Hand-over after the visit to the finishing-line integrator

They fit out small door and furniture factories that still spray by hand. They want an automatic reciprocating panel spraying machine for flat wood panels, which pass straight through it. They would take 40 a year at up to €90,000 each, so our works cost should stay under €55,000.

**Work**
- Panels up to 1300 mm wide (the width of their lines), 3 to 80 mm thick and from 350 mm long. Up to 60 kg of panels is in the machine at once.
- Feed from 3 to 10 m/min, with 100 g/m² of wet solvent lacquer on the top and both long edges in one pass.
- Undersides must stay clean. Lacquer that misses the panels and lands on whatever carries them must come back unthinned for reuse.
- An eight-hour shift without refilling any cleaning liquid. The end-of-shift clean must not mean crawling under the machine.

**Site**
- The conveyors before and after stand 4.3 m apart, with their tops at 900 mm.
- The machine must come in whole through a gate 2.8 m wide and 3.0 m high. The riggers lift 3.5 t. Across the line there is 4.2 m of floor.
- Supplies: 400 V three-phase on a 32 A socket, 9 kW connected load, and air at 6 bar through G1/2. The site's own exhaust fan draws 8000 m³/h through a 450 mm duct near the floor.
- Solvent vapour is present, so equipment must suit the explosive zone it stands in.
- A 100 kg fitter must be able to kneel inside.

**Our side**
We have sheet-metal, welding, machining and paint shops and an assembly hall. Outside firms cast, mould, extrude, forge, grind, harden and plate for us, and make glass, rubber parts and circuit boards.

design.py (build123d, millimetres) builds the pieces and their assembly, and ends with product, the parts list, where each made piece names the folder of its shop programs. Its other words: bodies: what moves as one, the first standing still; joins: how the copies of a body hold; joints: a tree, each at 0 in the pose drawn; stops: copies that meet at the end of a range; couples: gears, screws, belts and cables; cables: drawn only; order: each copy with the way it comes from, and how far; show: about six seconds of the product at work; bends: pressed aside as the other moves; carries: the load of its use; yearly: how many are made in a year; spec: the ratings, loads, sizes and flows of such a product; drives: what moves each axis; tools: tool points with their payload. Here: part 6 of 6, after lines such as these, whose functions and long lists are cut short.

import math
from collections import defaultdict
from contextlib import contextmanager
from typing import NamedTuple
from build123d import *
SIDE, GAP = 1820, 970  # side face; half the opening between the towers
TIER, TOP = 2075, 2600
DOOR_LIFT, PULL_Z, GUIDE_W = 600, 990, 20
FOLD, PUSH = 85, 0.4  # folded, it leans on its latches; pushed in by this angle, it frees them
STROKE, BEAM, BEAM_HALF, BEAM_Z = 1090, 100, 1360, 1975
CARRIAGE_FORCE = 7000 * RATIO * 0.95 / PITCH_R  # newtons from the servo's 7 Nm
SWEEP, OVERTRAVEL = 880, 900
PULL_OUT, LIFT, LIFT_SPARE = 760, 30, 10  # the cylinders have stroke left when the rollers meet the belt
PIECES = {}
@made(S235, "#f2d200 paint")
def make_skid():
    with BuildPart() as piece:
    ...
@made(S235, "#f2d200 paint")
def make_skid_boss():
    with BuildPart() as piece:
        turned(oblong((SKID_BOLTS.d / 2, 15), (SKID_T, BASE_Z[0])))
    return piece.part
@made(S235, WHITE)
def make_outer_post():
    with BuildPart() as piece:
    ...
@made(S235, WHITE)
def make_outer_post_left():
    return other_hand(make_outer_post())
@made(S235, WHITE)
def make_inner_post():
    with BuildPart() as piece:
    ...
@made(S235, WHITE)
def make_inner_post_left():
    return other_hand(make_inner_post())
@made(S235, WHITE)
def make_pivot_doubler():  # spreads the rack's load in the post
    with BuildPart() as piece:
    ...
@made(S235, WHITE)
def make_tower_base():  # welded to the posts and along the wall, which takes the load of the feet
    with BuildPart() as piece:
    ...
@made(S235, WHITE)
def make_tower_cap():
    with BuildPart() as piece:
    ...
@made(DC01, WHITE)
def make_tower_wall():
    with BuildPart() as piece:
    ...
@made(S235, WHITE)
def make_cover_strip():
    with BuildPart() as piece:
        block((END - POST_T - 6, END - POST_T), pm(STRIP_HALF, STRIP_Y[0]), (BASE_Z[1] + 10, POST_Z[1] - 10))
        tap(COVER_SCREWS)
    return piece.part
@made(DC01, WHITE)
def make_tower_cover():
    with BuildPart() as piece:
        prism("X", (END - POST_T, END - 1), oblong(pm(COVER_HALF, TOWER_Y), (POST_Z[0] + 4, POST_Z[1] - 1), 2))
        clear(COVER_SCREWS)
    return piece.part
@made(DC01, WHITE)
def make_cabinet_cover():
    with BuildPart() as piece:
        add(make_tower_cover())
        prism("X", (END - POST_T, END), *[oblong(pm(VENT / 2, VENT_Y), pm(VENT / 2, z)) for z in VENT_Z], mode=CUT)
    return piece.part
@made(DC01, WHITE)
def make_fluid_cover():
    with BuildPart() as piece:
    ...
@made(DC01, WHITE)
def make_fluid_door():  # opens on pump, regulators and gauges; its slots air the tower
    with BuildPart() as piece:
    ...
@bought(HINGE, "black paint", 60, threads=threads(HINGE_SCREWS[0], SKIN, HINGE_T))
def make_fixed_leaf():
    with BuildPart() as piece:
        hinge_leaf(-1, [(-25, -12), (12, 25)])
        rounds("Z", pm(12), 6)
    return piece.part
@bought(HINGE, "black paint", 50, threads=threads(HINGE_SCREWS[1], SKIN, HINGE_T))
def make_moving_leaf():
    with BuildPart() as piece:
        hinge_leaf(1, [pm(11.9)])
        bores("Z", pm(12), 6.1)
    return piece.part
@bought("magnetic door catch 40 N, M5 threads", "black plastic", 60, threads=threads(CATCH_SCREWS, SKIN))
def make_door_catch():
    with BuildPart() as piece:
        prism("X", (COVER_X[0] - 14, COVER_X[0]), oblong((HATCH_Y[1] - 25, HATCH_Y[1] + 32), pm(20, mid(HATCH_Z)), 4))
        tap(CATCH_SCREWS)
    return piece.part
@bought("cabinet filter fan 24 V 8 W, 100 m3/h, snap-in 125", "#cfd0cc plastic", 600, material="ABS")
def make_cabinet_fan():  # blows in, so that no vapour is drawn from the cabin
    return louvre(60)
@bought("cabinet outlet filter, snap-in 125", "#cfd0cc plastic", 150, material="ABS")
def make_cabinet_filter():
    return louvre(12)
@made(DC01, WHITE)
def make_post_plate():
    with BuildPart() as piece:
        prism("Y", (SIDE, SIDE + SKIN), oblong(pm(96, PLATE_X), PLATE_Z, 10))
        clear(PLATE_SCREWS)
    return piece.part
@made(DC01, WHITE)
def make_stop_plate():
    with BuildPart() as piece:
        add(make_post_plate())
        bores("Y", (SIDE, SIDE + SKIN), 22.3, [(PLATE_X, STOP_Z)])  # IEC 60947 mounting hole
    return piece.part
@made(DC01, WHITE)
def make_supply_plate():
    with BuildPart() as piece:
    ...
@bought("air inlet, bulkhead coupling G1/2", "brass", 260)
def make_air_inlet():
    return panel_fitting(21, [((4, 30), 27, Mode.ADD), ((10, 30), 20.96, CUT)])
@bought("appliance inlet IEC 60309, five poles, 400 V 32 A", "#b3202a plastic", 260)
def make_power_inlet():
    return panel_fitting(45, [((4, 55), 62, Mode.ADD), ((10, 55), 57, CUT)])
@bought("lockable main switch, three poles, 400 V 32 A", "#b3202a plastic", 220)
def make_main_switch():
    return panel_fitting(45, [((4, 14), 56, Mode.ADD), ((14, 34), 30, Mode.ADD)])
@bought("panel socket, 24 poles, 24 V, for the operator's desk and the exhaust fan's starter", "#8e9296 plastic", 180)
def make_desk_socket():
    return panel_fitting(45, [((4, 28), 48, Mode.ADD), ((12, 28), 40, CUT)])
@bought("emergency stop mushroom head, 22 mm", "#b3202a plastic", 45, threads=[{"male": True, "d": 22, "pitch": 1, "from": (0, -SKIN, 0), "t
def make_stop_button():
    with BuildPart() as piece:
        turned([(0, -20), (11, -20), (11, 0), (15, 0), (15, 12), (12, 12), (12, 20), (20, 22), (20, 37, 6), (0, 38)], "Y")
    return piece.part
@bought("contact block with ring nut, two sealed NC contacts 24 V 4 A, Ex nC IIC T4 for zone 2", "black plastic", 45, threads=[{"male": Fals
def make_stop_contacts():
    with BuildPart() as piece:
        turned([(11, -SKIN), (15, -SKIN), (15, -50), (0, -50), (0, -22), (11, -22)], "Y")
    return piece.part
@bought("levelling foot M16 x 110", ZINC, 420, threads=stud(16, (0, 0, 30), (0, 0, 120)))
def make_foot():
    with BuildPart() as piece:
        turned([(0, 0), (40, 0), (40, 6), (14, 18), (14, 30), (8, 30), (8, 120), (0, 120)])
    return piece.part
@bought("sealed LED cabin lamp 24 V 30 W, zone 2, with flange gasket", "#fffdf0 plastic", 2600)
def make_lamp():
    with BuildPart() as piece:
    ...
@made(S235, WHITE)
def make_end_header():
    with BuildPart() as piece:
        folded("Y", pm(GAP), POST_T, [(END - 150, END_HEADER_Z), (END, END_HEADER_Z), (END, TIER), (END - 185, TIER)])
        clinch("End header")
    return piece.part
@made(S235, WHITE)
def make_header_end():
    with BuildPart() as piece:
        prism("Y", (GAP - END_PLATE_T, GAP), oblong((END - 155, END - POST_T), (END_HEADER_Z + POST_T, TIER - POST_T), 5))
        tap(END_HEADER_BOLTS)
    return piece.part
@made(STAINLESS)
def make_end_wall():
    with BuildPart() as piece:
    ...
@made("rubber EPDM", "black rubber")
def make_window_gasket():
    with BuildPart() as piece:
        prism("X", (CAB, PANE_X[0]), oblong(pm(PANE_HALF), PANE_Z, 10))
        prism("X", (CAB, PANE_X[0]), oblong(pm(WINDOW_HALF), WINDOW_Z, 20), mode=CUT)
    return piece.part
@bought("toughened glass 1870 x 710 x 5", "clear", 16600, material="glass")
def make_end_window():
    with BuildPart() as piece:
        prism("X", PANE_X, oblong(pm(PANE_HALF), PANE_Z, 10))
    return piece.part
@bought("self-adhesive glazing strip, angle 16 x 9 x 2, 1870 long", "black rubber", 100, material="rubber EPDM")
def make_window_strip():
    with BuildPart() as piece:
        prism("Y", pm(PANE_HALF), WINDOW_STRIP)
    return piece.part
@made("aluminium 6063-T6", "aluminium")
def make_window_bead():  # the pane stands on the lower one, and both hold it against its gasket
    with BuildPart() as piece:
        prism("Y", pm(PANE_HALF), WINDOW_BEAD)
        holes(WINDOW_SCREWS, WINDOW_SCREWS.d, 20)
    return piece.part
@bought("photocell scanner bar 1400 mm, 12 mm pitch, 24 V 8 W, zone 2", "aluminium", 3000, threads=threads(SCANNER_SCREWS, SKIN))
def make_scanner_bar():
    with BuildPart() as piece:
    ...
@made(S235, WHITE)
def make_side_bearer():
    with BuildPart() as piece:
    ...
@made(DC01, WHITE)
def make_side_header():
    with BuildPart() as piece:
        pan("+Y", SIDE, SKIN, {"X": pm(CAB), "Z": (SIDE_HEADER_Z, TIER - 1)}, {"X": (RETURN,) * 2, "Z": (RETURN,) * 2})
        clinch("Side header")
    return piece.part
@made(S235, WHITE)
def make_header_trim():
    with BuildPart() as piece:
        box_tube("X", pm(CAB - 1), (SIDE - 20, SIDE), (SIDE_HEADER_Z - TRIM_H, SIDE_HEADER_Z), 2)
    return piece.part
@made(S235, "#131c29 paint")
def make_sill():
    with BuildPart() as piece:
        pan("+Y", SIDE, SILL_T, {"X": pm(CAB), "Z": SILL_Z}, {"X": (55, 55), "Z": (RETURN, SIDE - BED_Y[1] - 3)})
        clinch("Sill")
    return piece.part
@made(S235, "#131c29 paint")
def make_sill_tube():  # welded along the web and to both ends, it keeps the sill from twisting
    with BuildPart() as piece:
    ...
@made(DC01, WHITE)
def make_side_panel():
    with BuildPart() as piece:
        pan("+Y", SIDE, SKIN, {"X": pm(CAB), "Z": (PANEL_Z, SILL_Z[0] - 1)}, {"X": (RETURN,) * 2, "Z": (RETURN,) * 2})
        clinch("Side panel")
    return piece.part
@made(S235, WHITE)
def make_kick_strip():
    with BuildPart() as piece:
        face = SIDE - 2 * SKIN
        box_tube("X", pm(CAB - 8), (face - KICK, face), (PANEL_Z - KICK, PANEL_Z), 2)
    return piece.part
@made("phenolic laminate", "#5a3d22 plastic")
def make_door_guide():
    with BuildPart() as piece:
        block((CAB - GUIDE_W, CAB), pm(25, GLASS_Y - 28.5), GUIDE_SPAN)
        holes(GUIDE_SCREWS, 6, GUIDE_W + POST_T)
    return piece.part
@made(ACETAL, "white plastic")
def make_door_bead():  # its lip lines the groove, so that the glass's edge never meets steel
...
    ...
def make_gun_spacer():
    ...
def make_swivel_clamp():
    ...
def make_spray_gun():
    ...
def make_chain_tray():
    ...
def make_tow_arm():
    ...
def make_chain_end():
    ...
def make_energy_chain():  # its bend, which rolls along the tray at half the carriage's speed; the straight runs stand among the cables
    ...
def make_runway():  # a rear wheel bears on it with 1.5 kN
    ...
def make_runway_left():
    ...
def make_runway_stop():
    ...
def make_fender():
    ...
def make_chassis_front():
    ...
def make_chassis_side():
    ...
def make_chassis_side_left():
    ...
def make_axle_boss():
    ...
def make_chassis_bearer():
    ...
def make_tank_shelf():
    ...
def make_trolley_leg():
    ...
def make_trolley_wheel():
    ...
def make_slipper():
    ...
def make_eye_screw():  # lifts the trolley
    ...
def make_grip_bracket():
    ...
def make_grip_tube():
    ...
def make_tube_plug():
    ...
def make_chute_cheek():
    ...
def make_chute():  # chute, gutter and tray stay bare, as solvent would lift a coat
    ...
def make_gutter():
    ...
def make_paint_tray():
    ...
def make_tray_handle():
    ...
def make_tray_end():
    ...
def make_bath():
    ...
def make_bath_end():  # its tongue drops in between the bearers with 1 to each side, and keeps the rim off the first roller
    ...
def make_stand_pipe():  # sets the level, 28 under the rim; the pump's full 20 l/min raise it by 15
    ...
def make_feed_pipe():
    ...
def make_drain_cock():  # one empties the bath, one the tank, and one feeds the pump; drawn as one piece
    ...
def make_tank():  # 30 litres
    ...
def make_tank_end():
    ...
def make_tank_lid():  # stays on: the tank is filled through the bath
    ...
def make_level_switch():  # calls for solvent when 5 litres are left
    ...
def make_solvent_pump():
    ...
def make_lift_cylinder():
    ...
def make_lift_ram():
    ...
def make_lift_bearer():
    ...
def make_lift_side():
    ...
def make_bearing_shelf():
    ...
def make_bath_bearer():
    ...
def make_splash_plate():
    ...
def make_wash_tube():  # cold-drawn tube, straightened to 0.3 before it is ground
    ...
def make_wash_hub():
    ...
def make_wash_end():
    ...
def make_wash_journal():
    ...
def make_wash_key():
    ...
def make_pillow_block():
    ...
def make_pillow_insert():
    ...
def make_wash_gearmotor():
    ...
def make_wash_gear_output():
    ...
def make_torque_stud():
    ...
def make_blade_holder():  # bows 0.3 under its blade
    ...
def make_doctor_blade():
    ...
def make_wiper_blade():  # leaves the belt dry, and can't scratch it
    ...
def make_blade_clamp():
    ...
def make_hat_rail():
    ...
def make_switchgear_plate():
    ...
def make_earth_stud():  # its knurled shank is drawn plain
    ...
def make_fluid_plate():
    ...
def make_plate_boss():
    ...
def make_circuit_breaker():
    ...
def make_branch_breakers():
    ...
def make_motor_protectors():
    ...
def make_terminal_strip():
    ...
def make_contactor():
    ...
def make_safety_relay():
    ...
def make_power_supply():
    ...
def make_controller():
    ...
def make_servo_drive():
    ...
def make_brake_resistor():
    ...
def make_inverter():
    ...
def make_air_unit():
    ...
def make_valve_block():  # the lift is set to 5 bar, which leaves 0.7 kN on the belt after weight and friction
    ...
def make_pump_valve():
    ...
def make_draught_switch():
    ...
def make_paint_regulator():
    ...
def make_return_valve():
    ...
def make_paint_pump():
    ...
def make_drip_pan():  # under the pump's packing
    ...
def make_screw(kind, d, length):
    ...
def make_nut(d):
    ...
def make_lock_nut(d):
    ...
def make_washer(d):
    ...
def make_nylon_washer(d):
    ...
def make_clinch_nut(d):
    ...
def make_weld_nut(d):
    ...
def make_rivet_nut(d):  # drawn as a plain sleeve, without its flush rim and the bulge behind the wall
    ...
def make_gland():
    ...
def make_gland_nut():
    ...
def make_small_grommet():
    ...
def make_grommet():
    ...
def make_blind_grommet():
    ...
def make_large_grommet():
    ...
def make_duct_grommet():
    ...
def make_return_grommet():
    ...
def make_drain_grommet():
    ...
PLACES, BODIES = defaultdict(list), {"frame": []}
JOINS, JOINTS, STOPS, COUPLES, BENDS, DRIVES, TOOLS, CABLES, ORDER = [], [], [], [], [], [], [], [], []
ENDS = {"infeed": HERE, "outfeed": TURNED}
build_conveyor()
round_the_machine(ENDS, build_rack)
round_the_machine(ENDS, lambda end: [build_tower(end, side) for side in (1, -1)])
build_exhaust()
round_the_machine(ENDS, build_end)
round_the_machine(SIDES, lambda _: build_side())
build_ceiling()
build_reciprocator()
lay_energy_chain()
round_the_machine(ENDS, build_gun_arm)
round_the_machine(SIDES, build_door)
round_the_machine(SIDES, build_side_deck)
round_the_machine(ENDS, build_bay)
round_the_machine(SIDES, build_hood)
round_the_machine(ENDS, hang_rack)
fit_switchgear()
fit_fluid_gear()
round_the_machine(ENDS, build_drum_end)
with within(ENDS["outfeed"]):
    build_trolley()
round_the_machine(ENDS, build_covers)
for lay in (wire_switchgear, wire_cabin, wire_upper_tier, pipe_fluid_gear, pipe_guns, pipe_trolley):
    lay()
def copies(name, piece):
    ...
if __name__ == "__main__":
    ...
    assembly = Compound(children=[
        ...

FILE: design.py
        *copies("Head shim", make_head_shim()),  # Head shim
        *copies("Trough half", make_trough_half()),  # Trough half
        *copies("Trough strap", make_trough_strap()),  # Trough strap
        *copies("Drive pulley", make_drive_pulley()),  # Drive pulley
        *copies("Idler pulley", make_idler_pulley()),  # Idler pulley
        *copies("Timing belt", make_timing_belt()),  # Timing belt
        *copies("Reducer case", make_reducer_case()),  # Reducer case
        *copies("Reducer output", make_reducer_output()),  # Reducer output
        *copies("Reducer input", make_reducer_input()),  # Reducer input
        *copies("Servo motor", make_servo_motor()),  # Servo motor
        *copies("Servo rotor", make_servo_rotor()),  # Servo rotor
        *copies("Shaft washer", make_shaft_washer()),  # Shaft washer
        *copies("Idler axle", make_idler_axle()),  # Idler axle
        *copies("Idler spacer", make_idler_spacer()),  # Idler spacer
        *copies("Idler race", make_idler_race()),  # Idler race
        *copies("Idler cone", make_idler_cone()),  # Idler cone
        *copies("End stop", make_end_stop()),  # End stop
        *copies("Carriage switch", make_carriage_switch()),  # Carriage switch
        *copies("Carriage plate", make_carriage_plate()),  # Carriage plate
        *copies("Saddle", make_saddle()),  # Saddle
        *copies("Buffer", make_buffer()),  # Buffer
        *copies("Belt clamp", make_belt_clamp()),  # Belt clamp
        *copies("Clamp strap", make_clamp_strap()),  # Clamp strap
        *copies("Hanger", make_hanger()),  # Hanger
        *copies("Dowel", make_dowel()),  # Dowel
        *copies("Gun arm", make_gun_arm()),  # Gun arm
        *copies("Height rod", make_height_rod()),  # Height rod
        *copies("Collar", make_collar()),  # Collar
        *copies("Gun bar", make_gun_bar()),  # Gun bar
        *copies("Gun spacer", make_gun_spacer()),  # Gun spacer
        *copies("Swivel clamp", make_swivel_clamp()),  # Swivel clamp
        *copies("Spray gun", make_spray_gun()),  # Spray gun
        *copies("Chain tray", make_chain_tray()),  # Chain tray
        *copies("Tow arm", make_tow_arm()),  # Tow arm
        *copies("Chain end", make_chain_end()),  # Chain end
        *copies("Energy chain", make_energy_chain()),  # Energy chain
        *copies("Runway", make_runway()),  # Runway
        *copies("Runway left", make_runway_left()),  # Runway left
        *copies("Runway stop", make_runway_stop()),  # Runway stop
        *copies("Fender", make_fender()),  # Fender
        *copies("Chassis front", make_chassis_front()),  # Chassis front
        *copies("Chassis side", make_chassis_side()),  # Chassis side
        *copies("Chassis side left", make_chassis_side_left()),  # Chassis side left
        *copies("Axle boss", make_axle_boss()),  # Axle boss
        *copies("Chassis bearer", make_chassis_bearer()),  # Chassis bearer
        *copies("Tank shelf", make_tank_shelf()),  # Tank shelf
        *copies("Trolley leg", make_trolley_leg()),  # Trolley leg
        *copies("Trolley wheel", make_trolley_wheel()),  # Trolley wheel
        *copies("Slipper", make_slipper()),  # Slipper
        *copies("Eye screw", make_eye_screw()),  # Eye screw
        *copies("Grip bracket", make_grip_bracket()),  # Grip bracket
        *copies("Grip tube", make_grip_tube()),  # Grip tube
        *copies("Tube plug", make_tube_plug()),  # Tube plug
        *copies("Chute cheek", make_chute_cheek()),  # Chute cheek
        *copies("Chute", make_chute()),  # Chute
        *copies("Gutter", make_gutter()),  # Gutter
        *copies("Paint tray", make_paint_tray()),  # Paint tray
        *copies("Tray handle", make_tray_handle()),  # Tray handle
        *copies("Tray end", make_tray_end()),  # Tray end
        *copies("Bath", make_bath()),  # Bath
        *copies("Bath end", make_bath_end()),  # Bath end
        *copies("Stand pipe", make_stand_pipe()),  # Stand pipe
        *copies("Feed pipe", make_feed_pipe()),  # Feed pipe
        *copies("Drain cock", make_drain_cock()),  # Drain cock
        *copies("Tank", make_tank()),  # Tank
        *copies("Tank end", make_tank_end()),  # Tank end
        *copies("Tank lid", make_tank_lid()),  # Tank lid
        *copies("Level switch", make_level_switch()),  # Level switch
        *copies("Solvent pump", make_solvent_pump()),  # Solvent pump
        *copies("Lift cylinder", make_lift_cylinder()),  # Lift cylinder
        *copies("Lift ram", make_lift_ram()),  # Lift ram
        *copies("Lift bearer", make_lift_bearer()),  # Lift bearer
        *copies("Lift side", make_lift_side()),  # Lift side
        *copies("Bearing shelf", make_bearing_shelf()),  # Bearing shelf
        *copies("Bath bearer", make_bath_bearer()),  # Bath bearer
        *copies("Splash plate", make_splash_plate()),  # Splash plate
        *copies("Wash tube", make_wash_tube()),  # Wash tube
        *copies("Wash hub", make_wash_hub()),  # Wash hub
        *copies("Wash end", make_wash_end()),  # Wash end
        *copies("Wash journal", make_wash_journal()),  # Wash journal
        *copies("Wash key", make_wash_key()),  # Wash key
        *copies("Pillow block", make_pillow_block()),  # Pillow block
        *copies("Pillow insert", make_pillow_insert()),  # Pillow insert
        *copies("Wash gearmotor", make_wash_gearmotor()),  # Wash gearmotor
        *copies("Wash gear output", make_wash_gear_output()),  # Wash gear output
        *copies("Torque stud", make_torque_stud()),  # Torque stud
        *copies("Blade holder", make_blade_holder()),  # Blade holder
        *copies("Doctor blade", make_doctor_blade()),  # Doctor blade
        *copies("Wiper blade", make_wiper_blade()),  # Wiper blade
        *copies("Blade clamp", make_blade_clamp()),  # Blade clamp
        *copies("Switchgear plate", make_switchgear_plate()),  # Switchgear plate
        *copies("Hat rail", make_hat_rail()),  # Hat rail
        *copies("Earth stud", make_earth_stud()),  # Earth stud
        *copies("Fluid plate", make_fluid_plate()),  # Fluid plate
        *copies("Plate boss", make_plate_boss()),  # Plate boss
        *copies("Circuit breaker", make_circuit_breaker()),  # Circuit breaker
        *copies("Branch breakers", make_branch_breakers()),  # Branch breakers
        *copies("Motor protectors", make_motor_protectors()),  # Motor protectors
        *copies("Terminal strip", make_terminal_strip()),  # Terminal strip
        *copies("Contactor", make_contactor()),  # Contactor
        *copies("Safety relay", make_safety_relay()),  # Safety relay
        *copies("Power supply", make_power_supply()),  # Power supply
        *copies("Controller", make_controller()),  # Controller
        *copies("Servo drive", make_servo_drive()),  # Servo drive
        *copies("Brake resistor", make_brake_resistor()),  # Brake resistor
        *copies("Inverter", make_inverter()),  # Inverter
        *copies("Air unit", make_air_unit()),  # Air unit
        *copies("Valve block", make_valve_block()),  # Valve block
        *copies("Pump valve", make_pump_valve()),  # Pump valve
        *copies("Draught switch", make_draught_switch()),  # Draught switch
        *copies("Paint regulator", make_paint_regulator()),  # Paint regulator
        *copies("Return valve", make_return_valve()),  # Return valve
        *copies("Paint pump", make_paint_pump()),  # Paint pump
        *copies("Drip pan", make_drip_pan()),  # Drip pan
        *copies("Gland", make_gland()),  # Gland
        *copies("Gland nut", make_gland_nut()),  # Gland nut
        *copies("Small grommet", make_small_grommet()),  # Small grommet
        *copies("Grommet", make_grommet()),  # Grommet
        *copies("Blind grommet", make_blind_grommet()),  # Blind grommet
        *copies("Large grommet", make_large_grommet()),  # Large grommet
        *copies("Duct grommet", make_duct_grommet()),  # Duct grommet
        *copies("Return grommet", make_return_grommet()),  # Return grommet
        *copies("Drain grommet", make_drain_grommet()),  # Drain grommet
        *copies("Button screw M5x10", make_screw("Button", 5, 10)),  # Button screw M5x10
        *copies("Button screw M5x16", make_screw("Button", 5, 16)),  # Button screw M5x16
        *copies("Button screw M5x30", make_screw("Button", 5, 30)),  # Button screw M5x30
        *copies("Button screw M5x8", make_screw("Button", 5, 8)),  # Button screw M5x8
        *copies("Button screw M6x10", make_screw("Button", 6, 10)),  # Button screw M6x10
        *copies("Button screw M6x12", make_screw("Button", 6, 12)),  # Button screw M6x12
        *copies("Button screw M6x16", make_screw("Button", 6, 16)),  # Button screw M6x16
        *copies("Button screw M6x20", make_screw("Button", 6, 20)),  # Button screw M6x20
        *copies("Button screw M6x30", make_screw("Button", 6, 30)),  # Button screw M6x30
        *copies("Cap screw M10x16", make_screw("Cap", 10, 16)),  # Cap screw M10x16
        *copies("Cap screw M10x20", make_screw("Cap", 10, 20)),  # Cap screw M10x20
        *copies("Cap screw M10x25", make_screw("Cap", 10, 25)),  # Cap screw M10x25
        *copies("Cap screw M5x16", make_screw("Cap", 5, 16)),  # Cap screw M5x16
        *copies("Cap screw M5x20", make_screw("Cap", 5, 20)),  # Cap screw M5x20
        *copies("Cap screw M5x30", make_screw("Cap", 5, 30)),  # Cap screw M5x30
        *copies("Cap screw M5x35", make_screw("Cap", 5, 35)),  # Cap screw M5x35
        *copies("Cap screw M6x16", make_screw("Cap", 6, 16)),  # Cap screw M6x16
        *copies("Cap screw M6x20", make_screw("Cap", 6, 20)),  # Cap screw M6x20
        *copies("Cap screw M6x25", make_screw("Cap", 6, 25)),  # Cap screw M6x25
        *copies("Cap screw M6x30", make_screw("Cap", 6, 30)),  # Cap screw M6x30
        *copies("Cap screw M6x35", make_screw("Cap", 6, 35)),  # Cap screw M6x35
        *copies("Cap screw M6x40", make_screw("Cap", 6, 40)),  # Cap screw M6x40
        *copies("Cap screw M6x65", make_screw("Cap", 6, 65)),  # Cap screw M6x65
        *copies("Cap screw M8x16", make_screw("Cap", 8, 16)),  # Cap screw M8x16
        *copies("Cap screw M8x20", make_screw("Cap", 8, 20)),  # Cap screw M8x20
        *copies("Cap screw M8x25", make_screw("Cap", 8, 25)),  # Cap screw M8x25
        *copies("Cap screw M8x30", make_screw("Cap", 8, 30)),  # Cap screw M8x30
        *copies("Cap screw M8x40", make_screw("Cap", 8, 40)),  # Cap screw M8x40
        *copies("Cap screw M8x45", make_screw("Cap", 8, 45)),  # Cap screw M8x45
        *copies("Cap screw M8x70", make_screw("Cap", 8, 70)),  # Cap screw M8x70
        *copies("Cap screw M8x80", make_screw("Cap", 8, 80)),  # Cap screw M8x80
        *copies("Clinch nut M5", make_clinch_nut(5)),  # Clinch nut M5
        *copies("Clinch nut M6", make_clinch_nut(6)),  # Clinch nut M6
        *copies("Hex screw M10x16", make_screw("Hex", 10, 16)),  # Hex screw M10x16
        *copies("Hex screw M10x20", make_screw("Hex", 10, 20)),  # Hex screw M10x20
        *copies("Hex screw M10x25", make_screw("Hex", 10, 25)),  # Hex screw M10x25
        *copies("Hex screw M10x30", make_screw("Hex", 10, 30)),  # Hex screw M10x30
        *copies("Hex screw M10x40", make_screw("Hex", 10, 40)),  # Hex screw M10x40
        *copies("Hex screw M10x50", make_screw("Hex", 10, 50)),  # Hex screw M10x50
        *copies("Hex screw M12x25", make_screw("Hex", 12, 25)),  # Hex screw M12x25
        *copies("Hex screw M12x40", make_screw("Hex", 12, 40)),  # Hex screw M12x40
        *copies("Hex screw M12x80", make_screw("Hex", 12, 80)),  # Hex screw M12x80
        *copies("Hex screw M8x20", make_screw("Hex", 8, 20)),  # Hex screw M8x20
        *copies("Lock nut M8", make_lock_nut(8)),  # Lock nut M8
        *copies("Nut M10", make_nut(10)),  # Nut M10
        *copies("Nut M12", make_nut(12)),  # Nut M12
        *copies("Nut M16", make_nut(16)),  # Nut M16
        *copies("Nylon washer M6", make_nylon_washer(6)),  # Nylon washer M6
        *copies("Pan screw M3x6", make_screw("Pan", 3, 6)),  # Pan screw M3x6
        *copies("Rivet nut M5", make_rivet_nut(5)),  # Rivet nut M5
        *copies("Rivet nut M6", make_rivet_nut(6)),  # Rivet nut M6
        *copies("Rivet nut M8", make_rivet_nut(8)),  # Rivet nut M8
        *copies("Set screw M5x8", make_screw("Set", 5, 8)),  # Set screw M5x8
        *copies("Set screw M6x10", make_screw("Set", 6, 10)),  # Set screw M6x10
        *copies("Set screw M6x12", make_screw("Set", 6, 12)),  # Set screw M6x12
        *copies("Set screw M6x6", make_screw("Set", 6, 6)),  # Set screw M6x6
        *copies("Set screw M6x8", make_screw("Set", 6, 8)),  # Set screw M6x8
        *copies("Set screw M8x10", make_screw("Set", 8, 10)),  # Set screw M8x10
        *copies("Set screw M8x12", make_screw("Set", 8, 12)),  # Set screw M8x12
        *copies("Set screw M8x8", make_screw("Set", 8, 8)),  # Set screw M8x8
        *copies("Washer M10", make_washer(10)),  # Washer M10
        *copies("Washer M12", make_washer(12)),  # Washer M12
        *copies("Washer M6", make_washer(6)),  # Washer M6
        *copies("Weld nut M10", make_weld_nut(10)),  # Weld nut M10
        *copies("Weld nut M8", make_weld_nut(8)),  # Weld nut M8
    ])

RACKS = [f"{end} rack" for end in ENDS]
LATCHES = [f"{end} latch {k}" for end in ENDS for k in (1, 2)]


def at_work(stroke, turns):
    """One pass of the guns, while belt and fans run on and the wash rollers turn against the belt."""
    running = {"outfeed drum": -90 * turns, "wash roller 1": 110 * turns, "wash roller 2": 110 * turns, "infeed fan": -1000 * turns, "outfeed fan": -1000 * turns}
    return {"move": {"carriage": stroke, **running}, "seconds": 1 if stroke else 0.6}


product = {
    "name": "Reciprocating panel spraying machine",
    "yearly": 40,

    "pieces": PIECES,
    "bodies": BODIES,
    "joins": JOINS,
    "joints": JOINTS,
    "stops": STOPS,
    "couples": COUPLES,
    "bends": BENDS,
    "drives": DRIVES,
    "tools": TOOLS,
    # 400 V three-phase, 32 A: inlet, main switch, breaker, terminal strip with earth bar (5 x 6 mm2), safety contactors, then a branch breaker for each drive.
    #   Servo drive, 6 A, 18 A peak: carriage servo 4.8 A with its brake (4 x 2.5 and 2 x 1 mm2), its encoder (8 mm) and the brake resistor.
    #   Inverter 1, 12 A: belt motor 3.5 A (4 x 2.5). Through a protection switch for each motor, inverter 2: both fans, 4.7 A each (4 x 1.5);
    #   inverter 3: both wash motors, 0.8 A each, and their thermistors (4 x 0.75 and 2 x 0.5).
    # 24 V, 10 A from the power supply, which has fused terminals before and behind it: four lamps 1.25 A each (6 mm), controller 0.5 A,
    #   safety relay 0.2 A, scanner 0.35 A, cabinet fan 0.35 A (4 mm), valves 1 A in all, servo brake 0.9 A.
    #   Controller inputs: scanner and belt encoder (6 mm), three carriage switches, lift switch and level switch (5 mm). Its bus sets the drives (5 mm).
    #   Controller outputs: two valve boards (7 mm), which switch four gun valves each (4 mm), the trolley's valve block and the pump valve (5 mm).
    #   The operator's desk and the exhaust fan stand apart; their signals end at the desk socket (10 mm).
    #   Safety relay: two stop buttons, two door switches, the trolley switch and the draught switch in series on both channels (5 mm). It vents the air at once,
    #   which shuts the guns, stops the pump and lets the paint's pressure off, and has the servo stop the carriage in 0.1 s; after 0.5 s it takes the servo's
    #   torque off, which applies the brake, and drops the contactors. The exhaust fan's own starter is not cut, so the draught is there before anything starts.
    # Earth, from the bar (4 mm): four towers, both equipment plates, paint pump, carriage, and the trolley with its tank, bath and tray.
    #   Paint and solvent hoses are conductive, and bond the guns to the pump.
    # Air, 6 bar: inlet, service unit, then pump valve (paint pump, return valve's pilot), gun valves, belt guiders, lift cylinders and solvent pump.
    # Paint, up to 120 bar: pail, pump, regulator, from gun to gun, return valve, pail. Solvent: tank, strainer, pump, bath, overflow, tank.
    "cables": CABLES,
    "order": ORDER,
    "carries": [{"on": ["Conveyor belt-1"], "newtons": 600}, {"on": ["Grating-1"], "newtons": 1000}],
    "spec": {
        "size": [None, 2 * SIDE, TOP],
        "grams": 3_000_000,
        "volts": 400,
        "watts": 9000,
        "work": [{"drive": "carriage", "by": "motor", "out": "carriage", "travel": 2 * STROKE, "newtons": 300, "rated": round(CARRIAGE_FORCE)}],
    },
    "show": [
        {"move": dict.fromkeys(RACKS, -PUSH), "seconds": 0.1},
        {"move": dict.fromkeys(LATCHES, 90), "seconds": 0.3},
        {"move": dict.fromkeys(RACKS, FOLD), "seconds": 1},
        {"light": True, "move": {"carriage": SWEEP}, "seconds": 0.6},
        at_work(-SWEEP, 1),
        at_work(SWEEP, 2),
        at_work(0, 2.6),
        {"move": {"lift": -LIFT, "front door": DOOR_LIFT}, "seconds": 0.7},
        {"move": {"trolley": PULL_OUT}, "seconds": 0.9},
    ],
}
